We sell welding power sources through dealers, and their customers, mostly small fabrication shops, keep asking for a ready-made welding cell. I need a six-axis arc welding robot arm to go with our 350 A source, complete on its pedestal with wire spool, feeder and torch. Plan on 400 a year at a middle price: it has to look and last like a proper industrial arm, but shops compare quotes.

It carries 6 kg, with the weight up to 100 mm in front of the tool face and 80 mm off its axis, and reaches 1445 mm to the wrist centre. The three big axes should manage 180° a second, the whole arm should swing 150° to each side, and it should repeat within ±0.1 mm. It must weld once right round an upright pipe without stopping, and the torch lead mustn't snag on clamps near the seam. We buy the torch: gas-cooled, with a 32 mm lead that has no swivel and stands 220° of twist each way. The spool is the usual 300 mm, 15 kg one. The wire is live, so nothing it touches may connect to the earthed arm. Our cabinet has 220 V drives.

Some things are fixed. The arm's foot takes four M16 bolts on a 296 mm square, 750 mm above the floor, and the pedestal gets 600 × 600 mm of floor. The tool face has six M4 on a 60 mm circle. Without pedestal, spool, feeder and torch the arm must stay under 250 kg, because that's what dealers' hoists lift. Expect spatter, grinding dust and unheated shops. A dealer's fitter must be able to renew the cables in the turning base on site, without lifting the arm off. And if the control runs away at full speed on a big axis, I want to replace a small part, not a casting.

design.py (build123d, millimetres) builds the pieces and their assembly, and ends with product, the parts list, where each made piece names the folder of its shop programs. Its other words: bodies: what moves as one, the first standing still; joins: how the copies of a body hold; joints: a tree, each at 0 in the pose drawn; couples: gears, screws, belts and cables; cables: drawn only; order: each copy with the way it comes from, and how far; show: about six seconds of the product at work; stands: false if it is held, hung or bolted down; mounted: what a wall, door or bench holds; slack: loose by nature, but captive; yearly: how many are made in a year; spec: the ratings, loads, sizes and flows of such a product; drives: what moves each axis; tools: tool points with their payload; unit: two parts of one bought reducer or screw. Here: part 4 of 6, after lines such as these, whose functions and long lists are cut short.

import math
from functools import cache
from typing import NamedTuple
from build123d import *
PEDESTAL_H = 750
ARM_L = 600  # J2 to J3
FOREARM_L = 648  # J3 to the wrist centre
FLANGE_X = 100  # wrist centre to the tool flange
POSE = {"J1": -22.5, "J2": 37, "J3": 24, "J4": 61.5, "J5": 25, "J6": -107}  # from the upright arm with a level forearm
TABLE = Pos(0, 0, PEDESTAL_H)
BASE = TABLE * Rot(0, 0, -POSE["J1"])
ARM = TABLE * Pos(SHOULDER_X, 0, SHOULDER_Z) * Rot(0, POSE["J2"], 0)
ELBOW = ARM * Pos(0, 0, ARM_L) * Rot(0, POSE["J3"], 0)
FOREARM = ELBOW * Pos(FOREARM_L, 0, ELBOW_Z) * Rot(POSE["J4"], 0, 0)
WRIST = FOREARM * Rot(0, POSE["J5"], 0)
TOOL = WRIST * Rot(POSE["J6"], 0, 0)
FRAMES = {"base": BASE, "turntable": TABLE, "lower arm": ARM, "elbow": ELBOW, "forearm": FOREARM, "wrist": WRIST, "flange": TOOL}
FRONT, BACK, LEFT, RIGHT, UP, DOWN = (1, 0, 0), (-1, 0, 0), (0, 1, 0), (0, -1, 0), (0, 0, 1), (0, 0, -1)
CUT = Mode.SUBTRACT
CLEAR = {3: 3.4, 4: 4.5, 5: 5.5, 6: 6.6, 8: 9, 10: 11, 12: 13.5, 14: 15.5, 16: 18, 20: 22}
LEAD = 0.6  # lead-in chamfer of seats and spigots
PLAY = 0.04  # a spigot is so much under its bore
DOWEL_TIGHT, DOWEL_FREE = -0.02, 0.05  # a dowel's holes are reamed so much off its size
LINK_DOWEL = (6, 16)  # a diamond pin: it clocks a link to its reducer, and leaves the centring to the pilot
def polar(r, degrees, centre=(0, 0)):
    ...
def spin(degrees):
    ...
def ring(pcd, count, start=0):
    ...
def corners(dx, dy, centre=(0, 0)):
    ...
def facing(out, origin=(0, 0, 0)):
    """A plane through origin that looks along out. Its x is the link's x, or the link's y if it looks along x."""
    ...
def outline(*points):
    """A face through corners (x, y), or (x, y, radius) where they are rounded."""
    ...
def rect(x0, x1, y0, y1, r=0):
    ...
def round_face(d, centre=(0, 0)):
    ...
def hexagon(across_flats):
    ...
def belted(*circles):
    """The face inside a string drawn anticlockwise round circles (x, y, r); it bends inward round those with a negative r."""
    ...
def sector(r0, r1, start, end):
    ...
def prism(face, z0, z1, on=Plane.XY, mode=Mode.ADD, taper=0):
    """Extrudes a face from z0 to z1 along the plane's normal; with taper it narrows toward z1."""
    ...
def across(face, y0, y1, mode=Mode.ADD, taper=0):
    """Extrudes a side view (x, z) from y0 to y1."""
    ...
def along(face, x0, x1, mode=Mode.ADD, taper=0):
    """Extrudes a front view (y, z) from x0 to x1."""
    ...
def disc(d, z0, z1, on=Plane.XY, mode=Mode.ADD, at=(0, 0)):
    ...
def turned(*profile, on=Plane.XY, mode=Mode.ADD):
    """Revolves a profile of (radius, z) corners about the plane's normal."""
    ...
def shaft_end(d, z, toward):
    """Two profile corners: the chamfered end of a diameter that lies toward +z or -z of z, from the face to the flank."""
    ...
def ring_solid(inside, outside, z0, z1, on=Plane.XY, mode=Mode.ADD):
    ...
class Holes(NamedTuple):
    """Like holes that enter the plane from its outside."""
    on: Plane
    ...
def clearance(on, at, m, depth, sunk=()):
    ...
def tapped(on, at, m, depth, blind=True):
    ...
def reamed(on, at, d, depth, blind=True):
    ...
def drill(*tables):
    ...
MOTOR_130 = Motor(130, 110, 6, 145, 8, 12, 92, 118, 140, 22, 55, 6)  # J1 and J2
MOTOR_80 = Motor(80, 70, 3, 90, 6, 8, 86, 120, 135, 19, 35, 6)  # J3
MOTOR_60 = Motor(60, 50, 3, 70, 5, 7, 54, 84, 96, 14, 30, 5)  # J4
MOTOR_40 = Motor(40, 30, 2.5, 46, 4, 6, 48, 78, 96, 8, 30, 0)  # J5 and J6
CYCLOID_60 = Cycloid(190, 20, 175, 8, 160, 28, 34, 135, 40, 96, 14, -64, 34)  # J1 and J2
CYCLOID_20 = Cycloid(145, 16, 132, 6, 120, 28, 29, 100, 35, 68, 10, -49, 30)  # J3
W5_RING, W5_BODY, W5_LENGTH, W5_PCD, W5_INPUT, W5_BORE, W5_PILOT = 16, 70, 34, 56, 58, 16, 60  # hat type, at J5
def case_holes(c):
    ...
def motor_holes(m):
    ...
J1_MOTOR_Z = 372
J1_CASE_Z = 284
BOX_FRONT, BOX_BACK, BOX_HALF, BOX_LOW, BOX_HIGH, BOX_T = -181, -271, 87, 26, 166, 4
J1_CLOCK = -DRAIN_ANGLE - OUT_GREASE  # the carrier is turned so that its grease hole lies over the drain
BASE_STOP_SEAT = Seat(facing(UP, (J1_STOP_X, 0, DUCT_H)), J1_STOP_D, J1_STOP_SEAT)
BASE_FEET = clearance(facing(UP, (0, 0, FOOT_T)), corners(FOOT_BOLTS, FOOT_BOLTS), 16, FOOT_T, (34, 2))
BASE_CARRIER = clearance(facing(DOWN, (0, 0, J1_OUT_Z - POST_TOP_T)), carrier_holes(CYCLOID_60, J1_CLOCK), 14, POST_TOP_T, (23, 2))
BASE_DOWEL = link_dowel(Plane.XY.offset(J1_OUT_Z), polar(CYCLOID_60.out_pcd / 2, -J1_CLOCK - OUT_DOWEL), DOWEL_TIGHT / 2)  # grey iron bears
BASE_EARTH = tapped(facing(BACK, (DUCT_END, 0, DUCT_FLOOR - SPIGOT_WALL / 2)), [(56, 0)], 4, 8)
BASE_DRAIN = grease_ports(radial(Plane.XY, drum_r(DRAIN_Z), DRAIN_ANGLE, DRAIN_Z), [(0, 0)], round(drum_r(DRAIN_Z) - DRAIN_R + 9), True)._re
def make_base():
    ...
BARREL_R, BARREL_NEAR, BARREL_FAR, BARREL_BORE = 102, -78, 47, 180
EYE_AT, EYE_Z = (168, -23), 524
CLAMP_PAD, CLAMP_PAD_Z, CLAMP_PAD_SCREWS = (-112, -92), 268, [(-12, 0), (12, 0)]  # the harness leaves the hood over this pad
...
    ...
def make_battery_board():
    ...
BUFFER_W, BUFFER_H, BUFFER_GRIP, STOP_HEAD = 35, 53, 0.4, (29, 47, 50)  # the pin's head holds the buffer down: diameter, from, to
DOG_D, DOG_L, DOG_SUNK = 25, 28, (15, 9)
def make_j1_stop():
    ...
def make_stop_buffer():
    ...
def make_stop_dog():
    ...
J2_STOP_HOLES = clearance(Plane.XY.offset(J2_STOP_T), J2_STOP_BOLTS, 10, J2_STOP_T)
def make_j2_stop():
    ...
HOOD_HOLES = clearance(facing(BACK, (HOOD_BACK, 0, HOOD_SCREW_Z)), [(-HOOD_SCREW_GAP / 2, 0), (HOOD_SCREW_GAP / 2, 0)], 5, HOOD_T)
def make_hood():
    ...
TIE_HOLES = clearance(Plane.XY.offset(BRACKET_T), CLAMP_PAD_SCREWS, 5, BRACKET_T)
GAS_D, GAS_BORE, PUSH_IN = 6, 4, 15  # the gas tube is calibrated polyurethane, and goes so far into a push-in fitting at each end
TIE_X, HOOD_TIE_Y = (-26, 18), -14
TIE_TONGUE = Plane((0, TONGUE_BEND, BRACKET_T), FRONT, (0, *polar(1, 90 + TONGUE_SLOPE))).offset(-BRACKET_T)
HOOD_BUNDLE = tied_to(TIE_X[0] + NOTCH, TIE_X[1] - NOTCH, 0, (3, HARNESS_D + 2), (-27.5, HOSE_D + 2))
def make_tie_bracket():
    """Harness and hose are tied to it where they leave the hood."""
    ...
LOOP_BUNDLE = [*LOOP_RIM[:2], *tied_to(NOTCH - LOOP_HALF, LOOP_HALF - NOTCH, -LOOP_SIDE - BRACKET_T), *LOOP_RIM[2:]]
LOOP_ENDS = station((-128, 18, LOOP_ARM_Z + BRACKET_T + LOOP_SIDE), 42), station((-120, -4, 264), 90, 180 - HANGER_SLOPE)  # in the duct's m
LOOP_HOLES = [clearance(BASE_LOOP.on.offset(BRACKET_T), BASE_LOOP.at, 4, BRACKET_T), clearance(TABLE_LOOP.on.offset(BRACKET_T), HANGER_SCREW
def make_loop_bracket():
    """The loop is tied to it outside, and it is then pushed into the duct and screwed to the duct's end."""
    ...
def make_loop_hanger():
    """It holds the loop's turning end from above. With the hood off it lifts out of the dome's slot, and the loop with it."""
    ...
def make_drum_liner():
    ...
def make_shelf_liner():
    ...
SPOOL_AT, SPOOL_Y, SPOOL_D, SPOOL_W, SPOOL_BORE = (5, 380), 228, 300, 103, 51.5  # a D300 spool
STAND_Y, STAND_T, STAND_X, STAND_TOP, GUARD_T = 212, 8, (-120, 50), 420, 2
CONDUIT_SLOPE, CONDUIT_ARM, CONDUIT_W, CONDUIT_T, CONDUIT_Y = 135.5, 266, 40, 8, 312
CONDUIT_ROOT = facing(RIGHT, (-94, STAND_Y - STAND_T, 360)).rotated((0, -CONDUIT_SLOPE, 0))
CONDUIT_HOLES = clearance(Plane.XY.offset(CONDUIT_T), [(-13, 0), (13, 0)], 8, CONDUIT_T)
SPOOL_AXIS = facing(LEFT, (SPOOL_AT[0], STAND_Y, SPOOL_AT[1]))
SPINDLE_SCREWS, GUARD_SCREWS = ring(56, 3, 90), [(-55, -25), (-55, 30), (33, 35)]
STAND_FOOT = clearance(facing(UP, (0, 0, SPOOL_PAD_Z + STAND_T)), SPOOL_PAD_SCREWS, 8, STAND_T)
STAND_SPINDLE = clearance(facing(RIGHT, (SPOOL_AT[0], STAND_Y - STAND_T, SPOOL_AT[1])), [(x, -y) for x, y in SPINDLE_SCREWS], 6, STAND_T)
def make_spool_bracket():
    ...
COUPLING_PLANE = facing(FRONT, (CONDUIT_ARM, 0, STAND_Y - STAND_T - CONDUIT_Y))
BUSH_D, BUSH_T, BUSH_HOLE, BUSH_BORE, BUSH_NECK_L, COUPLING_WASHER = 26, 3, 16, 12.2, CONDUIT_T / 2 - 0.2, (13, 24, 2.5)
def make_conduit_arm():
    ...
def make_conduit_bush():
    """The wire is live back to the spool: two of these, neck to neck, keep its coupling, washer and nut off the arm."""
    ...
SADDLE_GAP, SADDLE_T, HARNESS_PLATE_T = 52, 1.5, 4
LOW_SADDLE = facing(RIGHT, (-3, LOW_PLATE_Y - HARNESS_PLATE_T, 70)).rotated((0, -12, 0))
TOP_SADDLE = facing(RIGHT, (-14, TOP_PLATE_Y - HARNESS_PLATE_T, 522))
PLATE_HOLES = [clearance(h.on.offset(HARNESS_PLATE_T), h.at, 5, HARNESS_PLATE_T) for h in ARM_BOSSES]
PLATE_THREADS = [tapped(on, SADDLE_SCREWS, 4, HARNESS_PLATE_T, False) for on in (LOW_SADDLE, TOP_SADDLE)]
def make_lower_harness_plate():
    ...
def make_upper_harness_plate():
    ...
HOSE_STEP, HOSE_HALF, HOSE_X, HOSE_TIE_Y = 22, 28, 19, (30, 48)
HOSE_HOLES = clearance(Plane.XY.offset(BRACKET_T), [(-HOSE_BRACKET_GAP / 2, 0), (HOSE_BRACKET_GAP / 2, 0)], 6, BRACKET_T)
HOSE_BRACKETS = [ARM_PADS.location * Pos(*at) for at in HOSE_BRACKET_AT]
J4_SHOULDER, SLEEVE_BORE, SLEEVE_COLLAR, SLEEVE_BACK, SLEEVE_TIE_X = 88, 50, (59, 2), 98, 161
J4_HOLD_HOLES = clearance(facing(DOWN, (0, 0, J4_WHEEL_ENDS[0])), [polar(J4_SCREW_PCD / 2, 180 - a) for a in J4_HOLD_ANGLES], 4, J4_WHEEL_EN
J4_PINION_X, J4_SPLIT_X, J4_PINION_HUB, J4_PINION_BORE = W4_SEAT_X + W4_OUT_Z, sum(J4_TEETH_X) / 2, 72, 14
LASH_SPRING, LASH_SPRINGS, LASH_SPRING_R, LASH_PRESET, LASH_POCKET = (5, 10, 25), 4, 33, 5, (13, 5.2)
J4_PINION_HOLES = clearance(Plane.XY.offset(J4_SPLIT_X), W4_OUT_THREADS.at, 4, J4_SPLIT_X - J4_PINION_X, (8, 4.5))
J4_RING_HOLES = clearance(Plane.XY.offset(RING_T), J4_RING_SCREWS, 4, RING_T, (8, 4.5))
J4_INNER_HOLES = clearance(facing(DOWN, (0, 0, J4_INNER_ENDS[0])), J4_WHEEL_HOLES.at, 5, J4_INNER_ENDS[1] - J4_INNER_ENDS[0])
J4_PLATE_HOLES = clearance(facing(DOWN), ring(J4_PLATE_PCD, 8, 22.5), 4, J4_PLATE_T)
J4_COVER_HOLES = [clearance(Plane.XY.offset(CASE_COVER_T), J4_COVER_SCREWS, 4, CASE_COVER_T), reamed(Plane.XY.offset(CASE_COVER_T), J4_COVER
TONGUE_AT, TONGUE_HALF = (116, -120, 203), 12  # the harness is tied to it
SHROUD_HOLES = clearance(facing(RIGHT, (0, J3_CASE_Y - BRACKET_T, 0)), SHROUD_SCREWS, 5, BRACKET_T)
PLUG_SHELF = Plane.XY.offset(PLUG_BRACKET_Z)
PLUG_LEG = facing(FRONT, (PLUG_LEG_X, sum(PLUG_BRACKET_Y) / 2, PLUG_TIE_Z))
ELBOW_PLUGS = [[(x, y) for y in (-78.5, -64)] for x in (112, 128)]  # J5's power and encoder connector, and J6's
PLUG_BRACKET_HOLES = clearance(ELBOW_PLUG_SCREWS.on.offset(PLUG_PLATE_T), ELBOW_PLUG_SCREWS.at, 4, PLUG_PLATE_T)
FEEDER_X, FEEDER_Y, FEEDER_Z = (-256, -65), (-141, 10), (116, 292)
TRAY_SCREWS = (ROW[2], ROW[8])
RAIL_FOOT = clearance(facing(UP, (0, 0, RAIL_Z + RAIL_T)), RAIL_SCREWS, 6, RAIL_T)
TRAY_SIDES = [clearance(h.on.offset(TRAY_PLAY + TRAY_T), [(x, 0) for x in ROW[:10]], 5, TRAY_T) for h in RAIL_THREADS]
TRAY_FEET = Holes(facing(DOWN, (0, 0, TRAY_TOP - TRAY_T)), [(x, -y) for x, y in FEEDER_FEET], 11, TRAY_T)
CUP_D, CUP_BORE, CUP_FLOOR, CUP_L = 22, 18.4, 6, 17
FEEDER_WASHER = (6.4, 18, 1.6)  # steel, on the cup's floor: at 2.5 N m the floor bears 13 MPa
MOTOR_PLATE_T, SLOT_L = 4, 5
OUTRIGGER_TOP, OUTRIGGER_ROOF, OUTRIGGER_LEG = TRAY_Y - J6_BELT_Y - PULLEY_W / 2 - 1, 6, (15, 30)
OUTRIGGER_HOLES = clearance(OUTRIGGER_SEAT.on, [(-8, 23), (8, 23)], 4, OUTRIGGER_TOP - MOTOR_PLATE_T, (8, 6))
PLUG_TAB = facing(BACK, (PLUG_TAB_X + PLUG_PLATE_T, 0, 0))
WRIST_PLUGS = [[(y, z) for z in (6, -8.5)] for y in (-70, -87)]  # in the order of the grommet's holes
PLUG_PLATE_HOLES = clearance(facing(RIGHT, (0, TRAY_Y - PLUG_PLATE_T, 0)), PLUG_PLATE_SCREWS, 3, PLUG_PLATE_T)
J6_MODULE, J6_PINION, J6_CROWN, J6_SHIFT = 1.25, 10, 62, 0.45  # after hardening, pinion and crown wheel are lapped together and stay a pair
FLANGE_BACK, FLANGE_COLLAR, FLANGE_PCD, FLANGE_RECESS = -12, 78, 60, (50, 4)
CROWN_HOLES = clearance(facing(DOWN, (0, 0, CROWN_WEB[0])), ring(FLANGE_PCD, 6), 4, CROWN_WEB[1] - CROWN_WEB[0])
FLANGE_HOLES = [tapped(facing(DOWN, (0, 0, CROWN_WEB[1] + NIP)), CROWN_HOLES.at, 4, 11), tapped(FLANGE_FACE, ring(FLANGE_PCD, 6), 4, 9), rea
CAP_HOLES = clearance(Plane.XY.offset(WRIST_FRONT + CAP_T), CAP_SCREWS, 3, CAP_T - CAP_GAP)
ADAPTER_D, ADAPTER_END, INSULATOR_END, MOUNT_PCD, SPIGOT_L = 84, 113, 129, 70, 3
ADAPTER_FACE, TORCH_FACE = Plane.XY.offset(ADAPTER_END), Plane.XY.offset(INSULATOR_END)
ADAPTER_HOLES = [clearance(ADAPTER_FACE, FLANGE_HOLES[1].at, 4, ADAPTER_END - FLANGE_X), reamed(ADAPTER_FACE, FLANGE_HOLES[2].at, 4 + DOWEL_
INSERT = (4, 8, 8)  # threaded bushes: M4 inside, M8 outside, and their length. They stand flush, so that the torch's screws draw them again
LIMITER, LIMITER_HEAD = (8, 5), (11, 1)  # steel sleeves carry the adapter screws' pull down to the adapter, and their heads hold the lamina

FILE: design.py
INSULATOR_SCREWS = reamed(TORCH_FACE, FLANGE_HOLES[1].at, LIMITER[0] + DOWEL_TIGHT, INSULATOR_END - ADAPTER_END, False)._replace(sunk=(LIMITER_HEAD[0] + 0.5, INSULATOR_END - ADAPTER_END - LIMITER[1]))
INSULATOR_THREADS = tapped(TORCH_FACE, [polar(MOUNT_PCD / 2, a) for a in (30, 150, 210, 330)], INSERT[1], INSERT[2] + 2)._replace(through=INSERT[2] + 4)
INSULATOR_DOWELS = [reamed(on, [(0, -FLANGE_PCD / 2)], 4 + fit, 6) for on, fit in ((TORCH_FACE, DOWEL_TIGHT), (facing(DOWN, (0, 0, ADAPTER_END)), DOWEL_FREE))]  # the torch's, and the flange's on the far side


def spacer_profile(back, front, *mouth):
    """A ring with a spigot behind, for a recess like the tool flange's."""
    spigot = FLANGE_RECESS[0] - PLAY
    return [(J6_BORE / 2, back - SPIGOT_L), *shaft_end(spigot, back - SPIGOT_L, 1), (spigot / 2, back), *shaft_end(ADAPTER_D, back, 1), *shaft_end(ADAPTER_D, front, -1)[::-1], *mouth]


def adapter_profile():
    r, floor = FLANGE_RECESS[0] / 2, ADAPTER_END - FLANGE_RECESS[1]
    return spacer_profile(FLANGE_X, ADAPTER_END, (r + LEAD, ADAPTER_END), (r, ADAPTER_END - LEAD), (r, floor), (J6_BORE / 2, floor))


def torch_insulator_profile():
    return spacer_profile(ADAPTER_END, INSULATOR_END, (J6_BORE / 2 + LEAD, INSULATOR_END), (J6_BORE / 2, INSULATOR_END - LEAD))


def make_torch_insulator():
    """The adapter's screws lie 6 under its face, and the torch's screws and dowel end inside it: no metal joins the torch to the flange."""
    with BuildPart() as insulator:
        turned(*torch_insulator_profile())
        drill(INSULATOR_SCREWS, INSULATOR_THREADS, *INSULATOR_DOWELS)
    return insulator.part


@cache
def make_compression_limiter():
    (d, length), (head, t) = LIMITER, LIMITER_HEAD
    with BuildPart() as limiter:
        turned((CLEAR[4] / 2, -length), (d / 2 - 0.3, -length), (d / 2, 0.3 - length), (d / 2, 0), (head / 2, 0), (head / 2, t), (CLEAR[4] / 2, t))
    return limiter.part


def make_torch_adapter():
    with BuildPart() as adapter:
        turned(*adapter_profile())
        drill(*ADAPTER_HOLES)
    return adapter.part


# ---------------------------------------------------------------- connectors and battery, bought
SOCKET_FLANGE, ENCODER_FLANGE, HOLDER_FLOOR = 4, 3, 2
SOCKET_GLAND_Z, ENCODER_PLUG_Z, WELD_THREAD, WELD_DEPTH, INLET_DEPTH = 132, 88, 10, 34, 20


def make_power_connector():
    """Bulkhead socket with its levers, and the plug's hood with its gland; z = 0 lies on the box."""
    with BuildPart() as connector:
        prism(rect(-21.5, 21.5, -57, 57, 5), 0, SOCKET_FLANGE)
        prism(rect(-17, 17, -42, 42, 3), -18, 0)
        prism(rect(-20, 20, -46.5, 46.5, 4), SOCKET_FLANGE, 29)
        along(outline((-47, 29), (47, 29), (47, 62, 10), (30, 107, 8), (-30, 107, 8), (-47, 62, 10)), -21.5, 21.5)
        prism(hexagon(36), 107, 114)
        turned((0, 114), (17, 114), (17, SOCKET_GLAND_Z, 6), (0, SOCKET_GLAND_Z))
        for side in (-1, 1):  # the levers that lock the hood, and their pins
            along(belted((side * 20, 14, 6), (side * 40, 24, 7)), -25, 25)
            along(belted((side * 40, 24, 7), (side * 30, 43, 6)), -25, 25)
            along(belted((side * 44, 26, 3), (side * 56, 36, 2)), -11, 11)
            along(round_face(7, (side * 30, 43)), -28, 28)
        along(rect(-3, 3, 40, 66, 1), -23, 23)  # the hood's rib and round boss
        along(round_face(26, (0, 84)), -22.5, 22.5)
        drill(clearance(Plane.XY.offset(SOCKET_FLANGE), BOX_SOCKET.at, 4, SOCKET_FLANGE))
    return connector.part


DUST_CAP, DUST_CAP_PINS, DUST_CAP_EYE, DUST_CAP_DROP = (93, 43, 20), (45, 7, 6), 8, 90  # its size; its pins' gap, diameter and length; how far its cord's eye stands out, and hangs under the socket's screw
DUST_CAP_CORD_D, DUST_CAP_CORD = 1.5, (BOX_BACK - SOCKET_FLANGE - 1, SOCKET_AT[0] - SOCKET_SCREWS[0] / 2, SOCKET_AT[1] - SOCKET_SCREWS[1] / 2 - 3)


def make_connector_cap():
    """It shuts the power socket while the plug is off, and hangs by its cord; the cord's eye is at the origin."""
    (length, width, depth), (gap, d, pin) = DUST_CAP, DUST_CAP_PINS
    face = rect(-length / 2, length / 2, -DUST_CAP_EYE - width, -DUST_CAP_EYE, 6)
    with BuildPart() as cap:
        across(face, -depth / 2, depth / 2)
        fillet(cap.faces().sort_by(Axis.Y)[0].edges(), 3)
        for x in (-gap / 2, gap / 2):  # the socket's levers close over these
            disc(d, pin - DUST_CAP_EYE, -DUST_CAP_EYE - width - pin, at=(x, 0))
        disc(4, 0, -DUST_CAP_EYE)
        across(rect(2.5 - length / 2, length / 2 - 2.5, 2.5 - DUST_CAP_EYE - width, -2.5 - DUST_CAP_EYE, 3.5), 2.5 - depth / 2, depth / 2, CUT)
        disc(DUST_CAP_CORD_D, 0, -2 * DUST_CAP_EYE, mode=CUT)
    return cap.part


def make_encoder_connector():
    with BuildPart() as connector:
        prism(rect(-15, 15, -15, 15, 3), 0, ENCODER_FLANGE)
        turned((0, -12), (11.5, -12), (11.5, 0), (13, 0), (13, 64), (10, 69), (10, ENCODER_PLUG_Z), (0, ENCODER_PLUG_Z))
        prism(outline(*ring(27.5, 12, 15)), 16, 38)
        drill(clearance(Plane.XY.offset(ENCODER_FLANGE), BOX_ENCODER.at, 3, ENCODER_FLANGE))
    return connector.part


def make_welding_socket():
    """Twist-lock socket in its insulating body; the cable is bolted to its inner end."""
    with BuildPart() as socket:
        turned((0, -WELD_DEPTH), (11, -WELD_DEPTH), (13, -WELD_THREAD), (16, -WELD_THREAD), (16, 0), (20, 0), (19, 14, 2), (12, 14), (12, 10), (6.5, 10), (6.5, -20), (0, -20))
    return socket.part


def make_socket_nut():
    with BuildPart() as nut:
        prism(hexagon(36) - round_face(32), 0, 5)
    return nut.part


def make_gas_inlet():
    with BuildPart() as inlet:
        prism(hexagon(17), 0, 7)
        turned((0, -INLET_DEPTH), (4.5, -INLET_DEPTH), (4.5, 2 - INLET_DEPTH), (5.3, 2 - INLET_DEPTH), (5.3, -BOX_T), (6, -BOX_T), (6, 7), (9, 7), (9, 23), (7, 25), (7, 29), (0, 29))
        turned((0, -INLET_DEPTH), (GAS_D / 2, -INLET_DEPTH), (GAS_D / 2, PUSH_IN - INLET_DEPTH), (GAS_BORE / 2, PUSH_IN - INLET_DEPTH), (GAS_BORE / 2, 12), (4, 12), (4, 29), (0, 29), mode=CUT)
    return inlet.part


def make_control_socket():
    with BuildPart() as socket:
        prism(hexagon(17), 0, 4)
        turned((0, -INLET_DEPTH), (5, -INLET_DEPTH), (5, -BOX_T), (6, -BOX_T), (6, 14), (4.5, 14), (4.5, 6), (0, 6))
    return socket.part


LUG_T, LUG_L, LUG_D = 1, 22, 6.7


@cache
def make_earth_lug():
    with BuildPart() as terminal:
        prism(round_face(9.5) + rect(0, 10, -2.4, 2.4) - round_face(4.3), 0, LUG_T)
        along(round_face(LUG_D, (0, LUG_D / 2 + 0.2)), 8.3, LUG_L)
    return terminal.part


CELL_R, CELL_GAP, CELL_L, CLIP_T, CLIP_OVER = 8.2, 15, 54, 1.2, 3  # two AA cells in their sleeve; the clip reaches so far over their middle


def pack_section(grow=0):
    return belted(*((side * CELL_GAP / 2, HOLDER_FLOOR + CELL_R, CELL_R + grow) for side in (-1, 1)))


def make_battery_holder():
    half = CELL_GAP / 2 + CELL_R + CLIP_T
    with BuildPart() as holder:
        across(pack_section(CLIP_T) & rect(-half, half, 0, HOLDER_FLOOR + CELL_R + CLIP_OVER), -10, 10)
        across(pack_section(), -10, 10, CUT)
        prism(rect(-10, 10, -40, 40, 4), 0, HOLDER_FLOOR)
        drill(clearance(Plane.XY.offset(HOLDER_FLOOR), BATTERY_HOLES, 3, HOLDER_FLOOR))
    return holder.part


def make_battery_pack():
    with BuildPart() as pack:
        across(pack_section(), -CELL_L / 2, CELL_L / 2)
    return pack.part


# ---------------------------------------------------------------- spool and its holder, bought; z runs outward from the bracket
SPOOL_Z, SPOOL_BARREL, COIL_D, GUARD_R, GUARD_L, DRIVE_PIN = SPOOL_Y - STAND_Y, 210, 282, 170, 124, (44.5, 0)
HUB_THREAD = (SPOOL_Z + SPOOL_W - 14, SPOOL_Z + SPOOL_W + 4)
SPINDLE_FOOT = (70, 10)
SPINDLE_THREADS = tapped(facing(DOWN), [(x, -y) for x, y in SPINDLE_SCREWS], 6, SPINDLE_FOOT[1], False)
GUARD_WASHER = (5.3, 10, 1)  # the guard stands so far off the bracket
GUARD_HOLES = clearance(Plane.XY.offset(GUARD_T), GUARD_SCREWS, 5, GUARD_T)


def make_spool_guard():
    with BuildPart() as guard:
        ring_solid(SPINDLE_FOOT[0] + 2, 2 * GUARD_R, 0, GUARD_T)
        prism(sector(GUARD_R - GUARD_T, GUARD_R, -110, 172), GUARD_T, GUARD_L)
        drill(GUARD_HOLES)
    return guard.part


def make_spool_spindle():
    r, foot = SPINDLE_FOOT[0] / 2, SPINDLE_FOOT[1]
    with BuildPart() as spindle:
        turned((0, 0), (r, 0), (r, foot), (10, foot), (10, 80), (14, 80), (14, 86), (0, 86))
        drill(SPINDLE_THREADS)
    return spindle.part


def make_spool_hub():
    back = SPINDLE_FOOT[1] + RUN
    with BuildPart() as hub:
        turned((10 + RUN, back), (20, back), (20, back + 1), (52, back + 1), (52, SPOOL_Z), (25.5, SPOOL_Z), (25.5, HUB_THREAD[0]), (20, HUB_THREAD[0]), (20, HUB_THREAD[1]), (15, HUB_THREAD[1]), (15, 80 - RUN), (10 + RUN, 80 - RUN))
        disc(9, SPOOL_Z, SPOOL_Z + 12, at=DRIVE_PIN)
    return hub.part


def make_spool_nut():
    z = HUB_THREAD[0]
    with BuildPart() as nut:
        with BuildSketch(Plane.XY.offset(z)) as star:
            Circle(37)
            with PolarLocations(46, 6):
                Circle(16, mode=CUT)
            fillet(star.vertices(), 3)
        extrude(amount=22)
        ring_solid(20, 34, z + 22, z + 23)
        disc(40, z, z + 19, mode=CUT)
        disc(14, z, z + 22, mode=CUT)
    return nut.part


def make_spool():
    z0, z1, r, barrel = SPOOL_Z, SPOOL_Z + SPOOL_W, SPOOL_D / 2, SPOOL_BARREL / 2
    with BuildPart() as spool:
        turned((SPOOL_BORE / 2, z0), (r, z0), (r, z0 + 6), (barrel, z0 + 6), (barrel, z1 - 6), (r, z1 - 6), (r, z1), (r - 3, z1), (r - 3, z1 - 3), (barrel, z1 - 3), (barrel, z1), (barrel - 3, z1),
               (barrel - 3, z0 + 3), (29, z0 + 3), (29, HUB_THREAD[0]), (SPOOL_BORE / 2, HUB_THREAD[0]))
        with BuildSketch(Plane.XY.offset(z1 - 3)):
            with PolarLocations((barrel + r - 3) / 2, 36):
                Rectangle(r - barrel - 1, 2)
        extrude(amount=2.5)
        with BuildSketch(Plane.XY.offset(z0 + 3)):
            with PolarLocations((barrel + 26) / 2, 3, 68):
                Rectangle(barrel - 30, 3)
        extrude(amount=HUB_THREAD[0] - z0 - 6)
        disc(10, z0, z0 + 3, mode=CUT, at=DRIVE_PIN)
    return spool.part


def make_wire_coil():
    with BuildPart() as coil:
        ring_solid(SPOOL_BARREL, COIL_D, SPOOL_Z + 6, SPOOL_Z + SPOOL_W - 6)
    return coil.part


COUPLING_L, COUPLING_STUD = 89, 30


def make_conduit_coupling():
    with BuildPart() as coupling:
        turned((1.5, 12 - COUPLING_STUD), (4.5, -COUPLING_STUD), (6, -COUPLING_STUD), (6, 0), (9.3, 0), (9.3, 33), (12, 33, 1), (12, 48), (11, 49), (11, 52), (12, 53), (12, 69), (9, 73), (9, COUPLING_L), (1.5, COUPLING_L))
        prism(hexagon(19) - round_face(3), 0, 9)
    return coupling.part


# ---------------------------------------------------------------- wire feeder, bought; in the elbow's frame
WIRE_AXIS, FEEDER_WALL_Y, FEED_MOTOR_AT = (-14, 201), -50, (-88, 205)
FEEDER_WINDOW, FEEDER_KNOB, FEED_ROLLS = (-223, -95, 173, 238), (-160, 168), [(-188, 218), (-116, 218)]
FEEDER_THREADS = tapped(facing(DOWN, (0, 0, FEEDER_Z[0])), TRAY_FEET.at, 6, 12)
WATER_AT, CONTROL_AT, STUD_AT, GAS_AT, SWITCH_AT = [(-126, 274), (-98, 274)], (-112, 190), (-32, 164), (-66, 134), (-92, 236)  # the water couplings stay shut and unused
NIPPLE_L, INLET_L, FEEDER_BUTTONS = 24, 20, [(-106, 137), (-128, 141)]
TERMINAL_T, WELD_LUG_T, WELD_LUG_L, WELD_BARREL_D, WELD_BARREL_Z = 8, 4, 50, 17.5, 9
LUG_SLEEVE_X, LUG_SLEEVE_T = (27, WELD_LUG_L + 4), 0.8
TERMINAL_THREAD = tapped(facing(LEFT, (FEEDER_X[1] + 13, *STUD_AT)), [(0, 0)], 8, TERMINAL_T, False)
EURO_END, LEAD_PLUG_END, PORT_L, DRIVE_PLATE_Y = -30, 58, 3, WIRE_AXIS[0] - 12
FEEDER_PORTS = [Holes(facing(out, (x, *at)), [(0, 0)], d, PORT_L, "tap", fine=1) for out, x, at, d in
                [(FRONT, FEEDER_X[1], CONTROL_AT, 20), (FRONT, FEEDER_X[1], WIRE_AXIS, 20), (FRONT, FEEDER_X[1], GAS_AT, 12), *((out, x, at, 12) for at in WATER_AT for out, x in zip((BACK, FRONT), FEEDER_X))]]
DRIVE_HOLES = clearance(facing(LEFT, (0, DRIVE_PLATE_Y, 0)), [(-208, -168), (-98, -168), (-208, -236)], 5, DRIVE_PLATE_Y - FEEDER_WALL_Y)
DRIVE_THREADS = tapped(facing(LEFT, (0, FEEDER_WALL_Y, 0)), DRIVE_HOLES.at, 5, 8)
KNOB_THREAD = tapped(facing(LEFT, (FEEDER_KNOB[0], DRIVE_PLATE_Y, FEEDER_KNOB[1])), [(0, 0)], 6, 12)
KNOB_STEM = FEEDER_Y[1] - DRIVE_PLATE_Y + 10


def feeder_window():
    return rect(*FEEDER_WINDOW, 9) - round_face(48, FEEDER_KNOB)


def make_feeder_case():
    (x0, x1), (y0, y1), (z0, z1) = FEEDER_X, FEEDER_Y, FEEDER_Z
    with BuildPart() as case:
        along(outline((y0, z0, 2), (y1 - 2, z0), (y1 - 2, z0 + 16), (FEEDER_WALL_Y, z0 + 16), (FEEDER_WALL_Y, z1), (y0 + 2, z1, 8), (y0 + 2, z0 + 3)), x0, x1)
        for x in (x0, x1 - 3):  # the end walls of the drive's compartment
            along(rect(FEEDER_WALL_Y, y1 - 2, z0, 232), x, x + 3)
        turned((0, 0), (45, 0), (45, 46), (42, 49), (42, 82, 8), (0, 82), on=facing(BACK, (x0, *FEED_MOTOR_AT)))
        for x in (x0 + 12, x0 + 106):
            for z in (208, 226, 244):  # louvres
                along(outline((y0 + 3, z - 4), (y0 - 1, z - 4, 0.5), (y0 - 1, z, 3), (y0 + 3, z + 7)), x, x + 74)
            along(round_face(8, (FEEDER_WALL_Y - 4, z1 + 2)), x + 14, x + 60)  # the door's hinges
        along(rect(STUD_AT[0] - TERMINAL_T, STUD_AT[0], STUD_AT[1] - 10, STUD_AT[1] + 10), x1, x1 + 24)  # the welding current's terminal
        for at in FEEDER_BUTTONS:  # gas test and wire inching
            along(round_face(14, at), x0 - 11, x0)
        along(round_face(12, SWITCH_AT), x1, x1 + 10)  # the collision switch's socket
        along(round_face(18, WIRE_AXIS), x0 - INLET_L, x0)  # the wire conduit's inlet
        for x in (x0 + 10, x1 - 10):  # the side's screws
            across(round_face(8, (x, 188)), y0 + 2, y0 - 1.5)
        drill(FEEDER_THREADS, DRIVE_THREADS, TERMINAL_THREAD, *FEEDER_PORTS)
    return case.part


def make_welding_lug():
    with BuildPart() as terminal:
        prism(belted((0, 0, 10), (18, 0, 8)) - round_face(8.4), 0, WELD_LUG_T)
        along(round_face(WELD_BARREL_D, (0, WELD_BARREL_Z)), 15, WELD_LUG_L)
    return terminal.part


def make_lug_sleeve():
    with BuildPart() as sleeve:
        ring_solid(WELD_BARREL_D, WELD_BARREL_D + 2 * LUG_SLEEVE_T, *LUG_SLEEVE_X, facing(FRONT, (0, 0, WELD_BARREL_Z)))
    return sleeve.part


def make_feeder_door():
    (x0, x1), y1, (z0, z1) = FEEDER_X, FEEDER_Y[1], FEEDER_Z
    with BuildPart() as door:
        along(outline((y1, z0), (y1, z1 - 12, 4), (y1 - 12, z1, 4), (FEEDER_WALL_Y, z1), (FEEDER_WALL_Y, 232), (y1 - 2, 232), (y1 - 2, z0)), x0, x1)
        along(outline((y1 - 2, 230), (y1 - 2, z1 - 13), (y1 - 13, z1 - 2), (FEEDER_WALL_Y, z1 - 2), (FEEDER_WALL_Y, 230)), x0 + 2, x1 - 2, CUT)
        across(feeder_window(), y1 - 2, y1, CUT)
        across(round_face(CLEAR[6], FEEDER_KNOB), y1 - 2, y1, CUT)
    return door.part


def make_feeder_window():
    with BuildPart() as pane:
        across(feeder_window(), FEEDER_Y[1] - 2, FEEDER_Y[1])
    return pane.part


def make_feeder_knob():
    x, z = FEEDER_KNOB
    with BuildPart() as knob:
        turned((0, -KNOB_STEM), (3, -KNOB_STEM), (3, 0), (16, 0), (15, 5, 2), (0, 5), on=facing(LEFT, (x, FEEDER_Y[1], z)))
        across(rect(x - 3, x + 3, z - 13, z + 13, 2), FEEDER_Y[1] + 5, FEEDER_Y[1] + 14)
    return knob.part


def make_feeder_drive():
    """Drive plate with two feed rolls, and two pressure rolls under them."""
    y = WIRE_AXIS[0]
    with BuildPart() as drive:
        across(rect(-218, -88, 158, 244, 10), FEEDER_WALL_Y, y - 12)
        across(outline((-170, 205, 3), (-134, 205, 3), (-152, 238, 3)), y - 12, y + 8)
        for x, z in FEED_ROLLS:
            across(round_face(32, (x, z)), y - 12, y + 8)
            across(round_face(20, (x, z)), y + 8, y + 17)
            across(round_face(32, (x, 2 * WIRE_AXIS[1] - z)), y - 12, y + 8)
            across(round_face(12, (x, 2 * WIRE_AXIS[1] - z)), y + 8, y + 14)
        drill(DRIVE_HOLES, KNOB_THREAD)
    return drive.part


def make_euro_socket():
    with BuildPart() as socket:
        along(hexagon(30).moved(Pos(*WIRE_AXIS)), FEEDER_X[1], EURO_END)
        along(round_face(24, WIRE_AXIS), EURO_END, EURO_END + 12)
        along(round_face(20, WIRE_AXIS), FEEDER_X[1] - PORT_L, FEEDER_X[1])
    return socket.part


@cache
def make_quick_coupling():
    with BuildPart() as coupling:
        prism(hexagon(17), 0, 7)
        disc(12, -PORT_L, 0)
        turned((0, 7), (10, 7), (10, 23), (7, 25), (7, 29), (4, 29), (4, 14), (0, 14))
    return coupling.part


def make_gas_nipple():
    """A push-in fitting, with its release collar."""
    with BuildPart() as nipple:
        prism(hexagon(14), 0, 6)
        turned((0, -PORT_L), (6, -PORT_L), (6, NIPPLE_L - 3), (4, NIPPLE_L - 3), (4, NIPPLE_L - 1.5), (5.5, NIPPLE_L - 1.5), (5.5, NIPPLE_L), (0, NIPPLE_L))
        disc(GAS_BORE, -PORT_L, NIPPLE_L, mode=CUT)
        disc(GAS_D, NIPPLE_L - PUSH_IN, NIPPLE_L, mode=CUT)
    return nipple.part


def make_control_plug():
    with BuildPart() as plug:
        turned((0, -PORT_L), (10, -PORT_L), (10, 0), (19, 0), (19, 4), (16, 4), (16, 22), (13, 26), (13, 44), (8, 50), (0, 50))
    return plug.part


# ---------------------------------------------------------------- torch, bought; z runs along the tool's axis
MOUNT_END, MOUNT_RING_END, BUTTON_Z, BODY_END, BOOT_END = 165, 175, 199, 214, 300
NECK_D, NECK_STRAIGHT, NECK_R, NECK_BEND, NECK_RUN, NOZZLE_D, NOZZLE_L = 17, 356, 70, 30, 32, 24, 96
BOOT_THREAD, NECK_THREAD, TORCH_THREAD_L = 40, 14, 12  # the boot screws on the body, the neck into boot and nozzle
MOUNT_HOLES = clearance(Plane.XY.offset(MOUNT_RING_END), INSULATOR_THREADS.at, 4, MOUNT_RING_END - INSULATOR_END)
NOZZLE = Pos(0, -NECK_R, NECK_STRAIGHT) * Rot(NECK_BEND, 0, 0) * Pos(0, NECK_R, NECK_RUN)


def make_lead_plug():
    """The torch lead's Euro plug with its nut and bend guard."""
    length = LEAD_PLUG_END - EURO_END
    with BuildPart() as plug:
        turned((12, 0), (21, 0), (21, 16), (19, 18), (20, 42), (18, 44), (19, length), (0, length), (0, 13), (12, 13))
        for k in range(5):
            ring_solid(36, 42, length - 4 - 6 * k, length - 1 - 6 * k)
    return plug.part


def make_torch_mount():
    """The collision switch's housing."""
    with BuildPart() as mount:
        spigot = J6_BORE / 2 - 0.05
        turned((20, INSULATOR_END - SPIGOT_L), (spigot, INSULATOR_END - SPIGOT_L), (spigot, INSULATOR_END), (ADAPTER_D / 2, INSULATOR_END), (ADAPTER_D / 2, MOUNT_END), (20, MOUNT_END))
        drill(MOUNT_HOLES, reamed(facing(DOWN, (0, 0, INSULATOR_END)), [(0, FLANGE_PCD / 2)], 4 + DOWEL_FREE, 7))
    return mount.part


def make_torch_body():
    with BuildPart() as body:
        turned((0, MOUNT_END), (43, MOUNT_END), (43, MOUNT_RING_END, 1.5), (31, MOUNT_RING_END), (31, 184), (30.5, 184.5), (31, 185), (31, BODY_END, 2), (0, BODY_END))
        disc(BOOT_THREAD, BODY_END, BODY_END + TORCH_THREAD_L)
        across(rect(-12, 12, BUTTON_Z - 12, BUTTON_Z + 12, 2), 27, 35)  # the wire inching button on its cover
        across(round_face(12, (0, BUTTON_Z)), 35, 38)
        for at in corners(17, 17, (0, BUTTON_Z)):
            across(round_face(4, at), 35, 36)
        drill(MOUNT_HOLES)
    return body.part


def make_torch_boot():
    folds = [corner for z, r in ((236, 27), (248, 25), (260, 23)) for corner in ((r - 3, z - 4), (r, z, 1.5), (r - 3.5, z + 4))]
    with BuildPart() as boot:
        turned((0, BODY_END), (30, BODY_END), (29, 226, 3), *folds, (17, 270), (16, BOOT_END, 3), (0, BOOT_END))
        disc(BOOT_THREAD, BODY_END, BODY_END + TORCH_THREAD_L + 2, mode=CUT)
        disc(NECK_THREAD, BOOT_END, BOOT_END - TORCH_THREAD_L - 2, mode=CUT)
    return boot.part


def make_torch_neck():
    with BuildPart() as neck:
        disc(NECK_D, BOOT_END, NECK_STRAIGHT)
        revolve(Plane.XY.offset(NECK_STRAIGHT) * round_face(NECK_D), Axis((0, -NECK_R, NECK_STRAIGHT), FRONT), NECK_BEND)
        disc(NECK_D, -NECK_RUN, 0, Plane(NOZZLE))
        disc(NOZZLE_D - 1, -6, 0, Plane(NOZZLE))
        disc(NECK_THREAD, 0, TORCH_THREAD_L, Plane(NOZZLE))
        disc(NECK_THREAD, BOOT_END, BOOT_END - TORCH_THREAD_L)
    return neck.part


def make_torch_nozzle():
    """Gas nozzle with the contact tip in it."""
    r = NOZZLE_D / 2
    with BuildPart() as nozzle:
        turned((0, 0), (r, 0), (r + 0.5, 1), (r + 0.5, 14), (r - 0.5, 15), (r - 0.5, NOZZLE_L - 22), (9, NOZZLE_L), (7.5, NOZZLE_L), (9, NOZZLE_L - 40), (3, NOZZLE_L - 40), (3, NOZZLE_L + 1), (0, NOZZLE_L + 3))
        disc(NECK_THREAD, 0, TORCH_THREAD_L + 2, mode=CUT)
    return nozzle.part


# ---------------------------------------------------------------- where the units sit
FLIP, UPRIGHT = Rot(180, 0, 0), Rot(90, 0, 0)
CASES = [TABLE * J1_CASE.location, TABLE * J2_CASE.location, ELBOW * J3_CASE.location]
CARRIERS = [BASE * J1_CASE.location * spin(J1_CLOCK), ARM * facing(RIGHT, (0, BARREL_NEAR, 0)).location, ARM * Pos(0, 0, ARM_L) * J3_CASE.location]
CYCLOIDS, MOTORS = [CYCLOID_60, CYCLOID_60, CYCLOID_20], [MOTOR_130, MOTOR_130, MOTOR_80, MOTOR_60, MOTOR_40, MOTOR_40]
STATORS = [TABLE * J1_MOTOR.location * FLIP * spin(180), TABLE * J2_MOTOR.location * FLIP * spin(180), ELBOW * J3_MOTOR.location * FLIP, ELBOW * J4_LOBE.offset(J4_MOTOR_X).location * spin(-90),
           FOREARM * WRIST_MOTORS[0].location, FOREARM * WRIST_MOTORS[1].location]
J4_RATIO, J6_RATIO = J4_WHEEL / J4_PINION, J6_CROWN / J6_PINION
J4_UNIT, J4_COVER = ELBOW * J4_LOBE.offset(W4_SEAT_X).location, ELBOW * facing(FRONT, (CASE_FRONT, 0, 0)).location
J4_TOOTH = spin(LOBE_ANGLE + 180 + 180 / J4_PINION - (POSE["J4"] - LOBE_ANGLE) * J4_RATIO)  # a gap of the pinion faces a tooth of the wheel
J4_PINION_AT, J4_FIXED, J4_TURNING = ELBOW * J4_LOBE.location * J4_TOOTH, ELBOW * J4_AXIS.location, FOREARM * facing(FRONT, (-FOREARM_L, 0, 0)).location
J4_WHEEL_AT, SLEEVE_TIE = J4_TURNING * spin(180), J4_TURNING * Pos(0, 0, SLEEVE_TIE_X) * spin(-90)  # keyway and leads lie toward the belts
LASH_SPRING_L = LASH_SPRING[2] - LASH_PRESET
LASH_SPRINGS_AT = [J4_PINION_AT * spin(360 * k / LASH_SPRINGS) * Pos(LASH_SPRING_R, LASH_SPRING_L / 2, J4_SPLIT_X) * Rot(90, 0, 0) for k in range(LASH_SPRINGS)]
CONNECTORS = [[(FOREARM * PLUG_TAB.location * Pos(y, -z), ELBOW * PLUG_SHELF.location * Pos(*at)) for (y, z), at in zip(*pairs)] for pairs in zip(WRIST_PLUGS, ELBOW_PLUGS)]
PLUG_TIE = ELBOW * PLUG_LEG.location * UPRIGHT

BELTS = [FOREARM * facing(RIGHT, (0, y, 0)).location * spin(math.degrees(math.atan2(-z, -x))) for y, (x, z) in ((J5_BELT_Y, J5_MOTOR_AT), (J6_BELT_Y, J6_MOTOR_AT))]
MOTOR_PULLEYS = [at * Pos(-belt_centres(*belt), 0, 0) for at, belt in zip(BELTS, (J5_BELT, J6_BELT))]
ROTORS = STATORS[:4] + [at * Pos(0, 0, y - TRAY_Y) for at, y in zip(MOTOR_PULLEYS, (J5_BELT_Y, J6_BELT_Y))]
J5_FIXED, J5_TURNING, J5_PULLEY_AT = FOREARM * WRIST_FACE.location, WRIST * WRIST_FACE.location, BELTS[0] * spin(180)
J5_INPUT_AT = J5_PULLEY_AT * Pos(0, 0, J5_BELT_Y - J5_FACE_Y)
J6_SHAFT_AT = WRIST * facing(RIGHT).location * spin(-J6_RATIO * POSE["J6"] % (360 / J6_PINION) + 180)
J6_PULLEY_AT, J6_FIXED, J6_TURNING = J6_SHAFT_AT * Pos(0, 0, -J6_BELT_Y), WRIST * J6_AXIS.location, TOOL * J6_AXIS.location
PINION_BEARING_AT, PULLEY_BEARING_AT = J6_SHAFT_AT * Pos(0, 0, -PINION_BEARING_Y), J6_SHAFT_AT * Pos(0, 0, W5_INPUT - J5_FACE_Y - PULLEY_BEARING[2])
SPOOL, CONDUIT = TABLE * SPOOL_AXIS.location, TABLE * CONDUIT_ROOT.location
BUSHES = [CONDUIT * COUPLING_PLANE.location, CONDUIT * COUPLING_PLANE.offset(-CONDUIT_T).location * FLIP]
COUPLING, COUPLING_BACK, GUARD = BUSHES[0] * Pos(0, 0, BUSH_T), BUSHES[1] * Pos(0, 0, BUSH_T), SPOOL * Pos(0, 0, GUARD_WASHER[2])
EARTH_LUGS = [BASE * BOX_EARTH.seats()[0] * spin(-90), BASE * BOX_EARTH.seats(LUG_T)[0] * spin(90), BASE * BASE_EARTH.seats()[0] * spin(180), ARM * ARM_EARTH.seats()[0] * spin(90)]  # all on bare metal
FLUSH_PLUGS = [(body, FRAMES[body] * at) for body, ports in (("turntable", TABLE_PORTS), ("elbow", ELBOW_PORTS), ("base", [BASE_DRAIN]), ("wrist", WRIST_PORTS)) for port in ports for at in port.seats(-1.5)]
LINK_DOWELS = [(body, piece, frame * hole.seats(-hole.depth)[0] * spin(math.degrees(math.atan2(*hole.at[0][::-1])))) for body, piece, frame, holes in  # their lands lie along the bolt circle
               (("base", "Base", BASE, [BASE_DOWEL]), ("turntable", "Turntable", TABLE, TABLE_DOWELS), ("lower arm", "Lower arm", ARM, ARM_DOWELS), ("elbow", "Elbow housing", ELBOW, [ELBOW_DOWEL]),
                ("forearm", "Forearm", FOREARM, [FOREARM_DOWEL])) for hole in holes]
J1_STOP_AT, DOG_AT = BASE * BASE_STOP_SEAT.on.location, TABLE * TABLE_DOG_SEAT.on.location
TIE_BRACKET = TABLE * Pos(*CLAMP_PAD, CLAMP_PAD_Z)
DUST_CAP_AT = BASE * Pos(*DUST_CAP_CORD) * Pos(0, 0, -DUST_CAP_DROP)
HOSE_TIES = [ARM * at * Pos(0, y, 0) * UPRIGHT for at in HOSE_BRACKETS for y in HOSE_TIE_Y]
HOOD_TIE, SHROUD_TIE = TIE_BRACKET * TIE_TONGUE.location * Pos(0, HOOD_TIE_Y, 0) * UPRIGHT, ELBOW * Pos(*TONGUE_AT) * UPRIGHT
LOOP_TIES = [frame * end.location for frame, end in zip((BASE, TABLE), LOOP_ENDS)]
WELD_LUG = ELBOW * TERMINAL_THREAD.seats()[0] * spin(10)
SADDLES = [ARM * on.location for on in (LOW_SADDLE, TOP_SADDLE)]
WATER = [[ELBOW * facing(way, (x, *at)).location for way, x in zip((BACK, FRONT), FEEDER_X)] for at in WATER_AT]


class Screws(NamedTuple):
    body: str
    standard: str
    m: int
    length: int
    seats: list
    finish: str = "blackened steel"

    @property
    def placed(self):
        return [at * {"ISO4762": make_cap_screw, "ISO4017": make_hexagon_bolt, "ISO4026": make_set_screw}[self.standard](self.m, self.length) for at in self.seats]


def caps(body, frame, holes, m, length, lift=0, finish="blackened steel"):
    frames = frame if isinstance(frame, list) else [frame]
    tables = holes if isinstance(holes, list) else [holes]
    return Screws(body, "ISO4762", m, length, [at * seat for at in frames for table in tables for seat in table.seats(lift)], finish)


def case_screws(body, k, length, finish):
    c = CYCLOIDS[k]
    return caps(body, CASES[k], clearance(Plane.XY.offset(c.flange), case_holes(c), c.screw, c.flange), c.screw, length, finish=finish)


def motor_screws(body, k, length):
    m = MOTORS[k]
    return caps(body, STATORS[k], clearance(facing(DOWN, (0, 0, -m.flange)), motor_holes(m), m.screw, m.flange), m.screw, length)


def set_screw(body, frame, hole, tip):
    """Its tip bears on a shaft or flat that lies so far from the axis."""
    return Screws(body, "ISO4026", hole.d, 5, [frame * hole.seats(tip + 5 - hole.on.origin.X)[0]])


def pulley_screw(body, frame, p):
    return set_screw(body, frame, p.screw, p.tip)


YELLOW, BLACK, GREY = "#f2c80f paint", "#141416 paint", "#a9adb0 paint"
PLATE_WASHER = (4.3, 9, 0.8)
PLATE_SLOTS = clearance(Plane.XY.offset(MOTOR_PLATE_T), PLATE_SCREWS, 4, MOTOR_PLATE_T)
MOTOR_PLATES = [FOREARM * on.location for on in WRIST_MOTORS]
OUTRIGGER_BEARING_AT = MOTOR_PLATES[1] * Pos(0, 0, OUTRIGGER_TOP - OUTRIGGER_BEARING[2])
SCREWS = {
    "Foot bolt": caps("base", BASE, BASE_FEET, 16, 55),
    "J1 carrier screw": caps("base", BASE, BASE_CARRIER, 14, 45),
    "J1 stop screw": Screws("base", "ISO4762", 8, 100, [J1_STOP_AT * Pos(0, 0, STOP_HEAD[2])]),
    "Lower loop screw": caps("base", BASE, LOOP_HOLES[0], 4, 10),
    "Box post screw": caps("base", BASE, BOX_POST_HOLES, 4, 12),
    "Box screw": caps("base", BASE, BOX_TOP_HOLES, 4, 10),
    "Right lid screw": caps("base", BASE * LIDS[0], LID_HOLES, 4, 8),
    "Left lid screw": caps("base", BASE * LIDS[1] * FLIP, LID_HOLES._replace(on=Plane.XY, at=[(x, -z) for x, z in LID_HOLES.at]), 4, 8),
    "Power socket screw": caps("base", BASE, BOX_SOCKET, 4, 8, SOCKET_FLANGE, "zinc steel"),
    "Encoder socket screw": caps("base", BASE, BOX_ENCODER, 3, 6, ENCODER_FLANGE, "zinc steel"),
    "Board screw": caps("base", BASE, BOX_BOARD, 3, 10, BOARD_SPACER + BOARD_T),
    "Battery screw": caps("base", BASE, BOX_BATTERY, 3, 6, HOLDER_FLOOR),
    "Box earth screw": caps("base", BASE, BOX_EARTH, 4, 6, 2 * LUG_T, "zinc steel"),
    "Base earth screw": caps("base", BASE, BASE_EARTH, 4, 8, LUG_T, "zinc steel"),
    "J1 case screw": case_screws("turntable", 0, 35, "blackened steel"),
    "J2 case screw": case_screws("turntable", 1, 35, YELLOW),
    "J1 motor screw": motor_screws("turntable", 0, 25),
    "J2 motor screw": motor_screws("turntable", 1, 25),
    "J2 stop bolt": Screws("turntable", "ISO4017", 10, 30, [CASES[1] * at for at in J2_STOP_HOLES.seats()], YELLOW),
    "Dog screw": Screws("turntable", "ISO4762", 8, 60, [DOG_AT * Pos(0, 0, DOG_L - DOG_SUNK[1])]),
    "Upper loop screw": caps("turntable", TABLE, LOOP_HOLES[1], 5, 10),
    "Hood screw": caps("turntable", TABLE, HOOD_HOLES, 5, 12),
    "Tie bracket screw": caps("turntable", TIE_BRACKET, TIE_HOLES, 5, 10),
    "Spool bracket screw": caps("turntable", TABLE, STAND_FOOT, 8, 20),
    "Spindle screw": caps("turntable", TABLE, STAND_SPINDLE, 6, 16),
    "Guard screw": caps("turntable", GUARD, GUARD_HOLES, 5, 10),
    "Conduit arm screw": caps("turntable", CONDUIT, CONDUIT_HOLES, 8, 16),
    **{f"J{k + 1} gear screw": caps(f"J{k + 1} rotor", ROTORS[k], motor_end_hole(MOTORS[k]), 6, 20, GEAR_WEB) for k in range(3)},
    "J2 carrier screw": caps("lower arm", ARM, ARM_J2, 14, 40, finish=YELLOW),
    "J3 carrier screw": caps("lower arm", ARM, ARM_J3, 10, 40, finish=YELLOW),
    "Arm earth screw": caps("lower arm", ARM, ARM_EARTH, 4, 8, LUG_T, "zinc steel"),
    "Harness plate screw": caps("lower arm", ARM, PLATE_HOLES, 5, 10),
    "Saddle screw": caps("lower arm", ARM, PLATE_THREADS, 4, 6, SADDLE_T, "zinc steel"),
    "Hose bracket screw": caps("lower arm", [ARM * at for at in HOSE_BRACKETS], HOSE_HOLES, 6, 12),
    "J3 case screw": case_screws("elbow", 2, 30, YELLOW),
    "J3 motor screw": motor_screws("elbow", 2, 20),
    "J4 ring screw": caps("elbow", J4_FIXED * Pos(0, 0, J4_CLAMP_X), J4_RING_HOLES, 4, 12),
    "J4 reducer screw": caps("elbow", J4_UNIT, W4_FLANGE_HOLES, 3, 16),
    "J4 cover screw": caps("elbow", J4_COVER, J4_COVER_HOLES[0], 4, 16, finish=YELLOW),
    "J4 plate screw": caps("elbow", STATORS[3], J4_PLATE_HOLES, 4, 25, finish=YELLOW),
    "J4 motor screw": motor_screws("elbow", 3, 16),
    "Shroud screw": caps("elbow", ELBOW, SHROUD_HOLES, 5, 12),
    "Plug bracket screw": caps("elbow", ELBOW, PLUG_BRACKET_HOLES, 4, 8),
    "Rail screw": caps("elbow", ELBOW, RAIL_FOOT, 6, 16),
    "Right tray screw": caps("elbow", ELBOW, TRAY_SIDES[0]._replace(at=[(x, 0) for x in TRAY_SCREWS]), 5, 8),
    "Left tray screw": caps("elbow", ELBOW, TRAY_SIDES[1]._replace(at=[(x, 0) for x in TRAY_SCREWS]), 5, 8),
    "Feeder screw": caps("elbow", ELBOW, TRAY_FEET, 6, 30, CUP_FLOOR + FEEDER_WASHER[2]),
    "Welding lug bolt": Screws("elbow", "ISO4017", 8, 12, [ELBOW * TERMINAL_THREAD.seats(WELD_LUG_T)[0]], "zinc steel"),
    "J4 pinion screw": caps("J4 pinion", J4_PINION_AT, J4_PINION_HOLES, 4, 16),
    "J4 generator screw": set_screw("J4 rotor", ROTORS[3], W4_HUB_THREAD, MOTOR_60.shaft / 2),
    "Forearm screw": caps("forearm", J4_WHEEL_AT, J4_INNER_HOLES, 5, 90),
    "Holding screw": caps("forearm", J4_WHEEL_AT, J4_HOLD_HOLES, 4, 70),
    "J5 reducer screw": caps("forearm", FOREARM, FOREARM_W5, 4, 16),
    "J5 motor screw": motor_screws("forearm", 4, 10),
    "J6 motor screw": motor_screws("forearm", 5, 10),
    "Motor plate screw": caps("forearm", MOTOR_PLATES, PLATE_SLOTS, 4, 12, PLATE_WASHER[2]),
    "Outrigger screw": caps("forearm", MOTOR_PLATES[1], OUTRIGGER_HOLES, 4, 16),
    "Plug plate screw": caps("forearm", FOREARM, PLUG_PLATE_HOLES, 3, 8),
    "Belt cover screw": caps("forearm", FOREARM, COVER_HOLES, 3, 12, finish=YELLOW),
    "J5 motor pulley screw": pulley_screw("J5 rotor", MOTOR_PULLEYS[0], J5_PULLEYS[0]),
    "J6 motor pulley screw": pulley_screw("J6 rotor", MOTOR_PULLEYS[1], J6_PULLEYS[0]),
    "J5 pulley screw": pulley_screw("J5 input", J5_PULLEY_AT, J5_PULLEYS[1]),
    "J6 pulley screw": pulley_screw("J6 shaft", J6_PULLEY_AT, J6_PULLEYS[1]),
    "Wrist rear screw": caps("wrist", WRIST, WRIST_REAR, 4, 25, finish=YELLOW),
    "Wrist front screw": caps("wrist", J5_TURNING, W5_RING_HOLES, 4, 25),
    "Wrist cap screw": caps("wrist", J6_FIXED, CAP_HOLES, 3, 12, finish=YELLOW),
    "Crown wheel screw": caps("flange", J6_TURNING, CROWN_HOLES, 4, 16),
    "Adapter screw": caps("flange", J6_TURNING, INSULATOR_SCREWS, 4, 25, LIMITER_HEAD[1]),
    "Torch screw": caps("flange", J6_TURNING, MOUNT_HOLES, 4, 55, finish="zinc steel"),
}

if __name__ == "__main__":
    assembly = Compound(children=[
        BASE * Pos(0, 0, -PEDESTAL_H) * make_foot_plate(),  # Foot plate-1
        BASE * Pos(0, 0, FOOT_PLATE_T - PEDESTAL_H) * make_column(),  # Column-1
        BASE * Pos(0, 0, -TOP_PLATE_T) * make_top_plate(),  # Top plate-1
        *[BASE * at * make_gusset() for at in GUSSETS],  # Gusset
        BASE * make_base(),  # Base-1
        *[BASE * Pos(*at, -TOP_PLATE_T - 3) * make_ring(17, 30, 3) for at in BASE_FEET.at],  # Foot washer
        *[BASE * Pos(*at, -TOP_PLATE_T - 3) * FLIP * make_nut(16, 14.8) for at in BASE_FEET.at],  # Foot nut
        J1_STOP_AT * make_j1_stop(),  # J1 stop-1
        J1_STOP_AT * make_stop_buffer(),  # Stop buffer-1
        BASE * make_drum_liner(),  # Drum liner-1
        BASE * make_shelf_liner(),  # Shelf liner-1
        BASE * make_loop_bracket(),  # Loop bracket-1
        TABLE * make_loop_hanger(),  # Loop hanger-1
        *[at * make_cable_tie(*LOOP_BUNDLE) for at in LOOP_TIES],  # Loop tie
        *[at * make_diamond_pin(*LINK_DOWEL) for _, _, at in LINK_DOWELS],  # Link dowel
        BASE * make_connector_box(),  # Connector box-1
        *[BASE * Pos(0, side * BOX_POST_Y, 0) * make_box_post() for side in (-1, 1)],  # Box post
        BASE * facing(FRONT, (BOX_FRONT - (FOAM_SHEET - FOAM_T) / 2, 0, 0)).location * make_duct_gasket(),  # Duct gasket-1
        *[BASE * at * make_lid_gasket() for at in LID_GASKETS],  # Lid gasket
        *[BASE * at * make_box_lid() for at in LIDS],  # Box lid
        BASE * SOCKET_PLANE.location * make_power_connector(),  # Power connector-1
        DUST_CAP_AT * make_connector_cap(),  # Connector cap-1
        BASE * ENCODER_PLANE.location * make_encoder_connector(),  # Encoder connector-1
        BASE * WELD_PLANE.location * make_welding_socket(),  # Welding socket-1
        BASE * WELD_PLANE.offset(-BOX_T).location * FLIP * make_socket_nut(),  # Socket nut-1
        BASE * BOX_INLETS[0].on.location * make_gas_inlet(),  # Gas inlet-1
        BASE * BOX_INLETS[1].on.location * make_control_socket(),  # Control socket-1
        *[BASE * at * make_ring(3.2, 6, BOARD_SPACER) for at in BOX_BOARD.seats()],  # Board spacer
        BASE * BOX_BOARD.on.offset(BOARD_SPACER).location * make_battery_board(),  # Battery board-1
        BASE * BOX_BATTERY.on.location * make_battery_holder(),  # Battery holder-1
        BASE * BOX_BATTERY.on.location * make_battery_pack(),  # Battery pack-1
        *[at * make_earth_lug() for at in EARTH_LUGS],  # Earth lug

        TABLE * make_turntable(),  # Turntable-1
        *[at * make_cycloid_case(CYCLOID_60) for at in CASES[:2]],  # Main reducer case
        *[at * make_cycloid_carrier(CYCLOID_60) for at in CARRIERS[:2]],  # Main reducer carrier
        *[at * Pos(0, 0, O_AT) * make_o_ring(CYCLOID_60.spigot - 2 * O_GROOVE[0], O_CORD) for at in CASES[:2]],  # Main reducer O-ring
        ROTORS[0] * make_input_gear(CYCLOID_60, MOTOR_130, J1_MOTOR_Z - J1_CASE_Z),  # J1 input gear-1
        ROTORS[1] * make_input_gear(CYCLOID_60, MOTOR_130, -CYCLOID_60.motor_z),  # J2 input gear-1
        *[at * make_motor_stator(MOTOR_130) for at in STATORS[:2]],  # Main motor stator
        *[at * make_motor_rotor(MOTOR_130) for at in ROTORS[:2]],  # Main motor rotor
        *[at * make_motor_brake(MOTOR_130) for at in STATORS[:2]],  # Main motor brake
        *[at * make_motor_encoder(MOTOR_130) for at in STATORS[:2]],  # Main motor encoder
        DOG_AT * make_stop_dog(),  # Stop dog-1
        CASES[1] * make_j2_stop(),  # J2 stop-1
        *[TABLE * at * make_dowel(*J2_STOP_DOWEL) for at in TABLE_STOP_DOWELS.seats(-TABLE_STOP_DOWELS.depth)],  # J2 stop dowel
        TABLE * Pos(*EYE_AT, EYE_Z) * make_eye_bolt(),  # Eye bolt-1
        *[at * make_flush_plug() for _, at in FLUSH_PLUGS],  # Flush plug
        TABLE * make_hood(),  # Hood-1
        TIE_BRACKET * make_tie_bracket(),  # Tie bracket-1
        HOOD_TIE * make_cable_tie(*HOOD_BUNDLE),  # Hood tie-1
        TABLE * make_spool_bracket(),  # Spool bracket-1
        *[SPOOL * Pos(*at) * make_ring(*GUARD_WASHER) for at in GUARD_SCREWS],  # Guard washer
        GUARD * make_spool_guard(),  # Spool guard-1
        SPOOL * make_spool_spindle(),  # Spool spindle-1
        SPOOL * make_spool_hub(),  # Spool hub-1
        SPOOL * make_spool(),  # Spool-1
        SPOOL * make_wire_coil(),  # Wire coil-1
        SPOOL * make_spool_nut(),  # Spool nut-1
        CONDUIT * make_conduit_arm(),  # Conduit arm-1
        COUPLING * make_conduit_coupling(),  # Conduit coupling-1
        *[at * make_conduit_bush() for at in BUSHES],  # Conduit bush
        COUPLING_BACK * make_ring(*COUPLING_WASHER),  # Coupling washer-1
        COUPLING_BACK * Pos(0, 0, COUPLING_WASHER[2]) * make_nut(12, 10.8),  # Coupling nut-1

        ARM * make_lower_arm(),  # Lower arm-1
        *[ARM * port.seats()[0] * make_screw_plug() for port in ARM_PLUGS],  # Grease plug

        ARM * make_lower_harness_plate(),  # Lower harness plate-1
        ARM * make_upper_harness_plate(),  # Upper harness plate-1
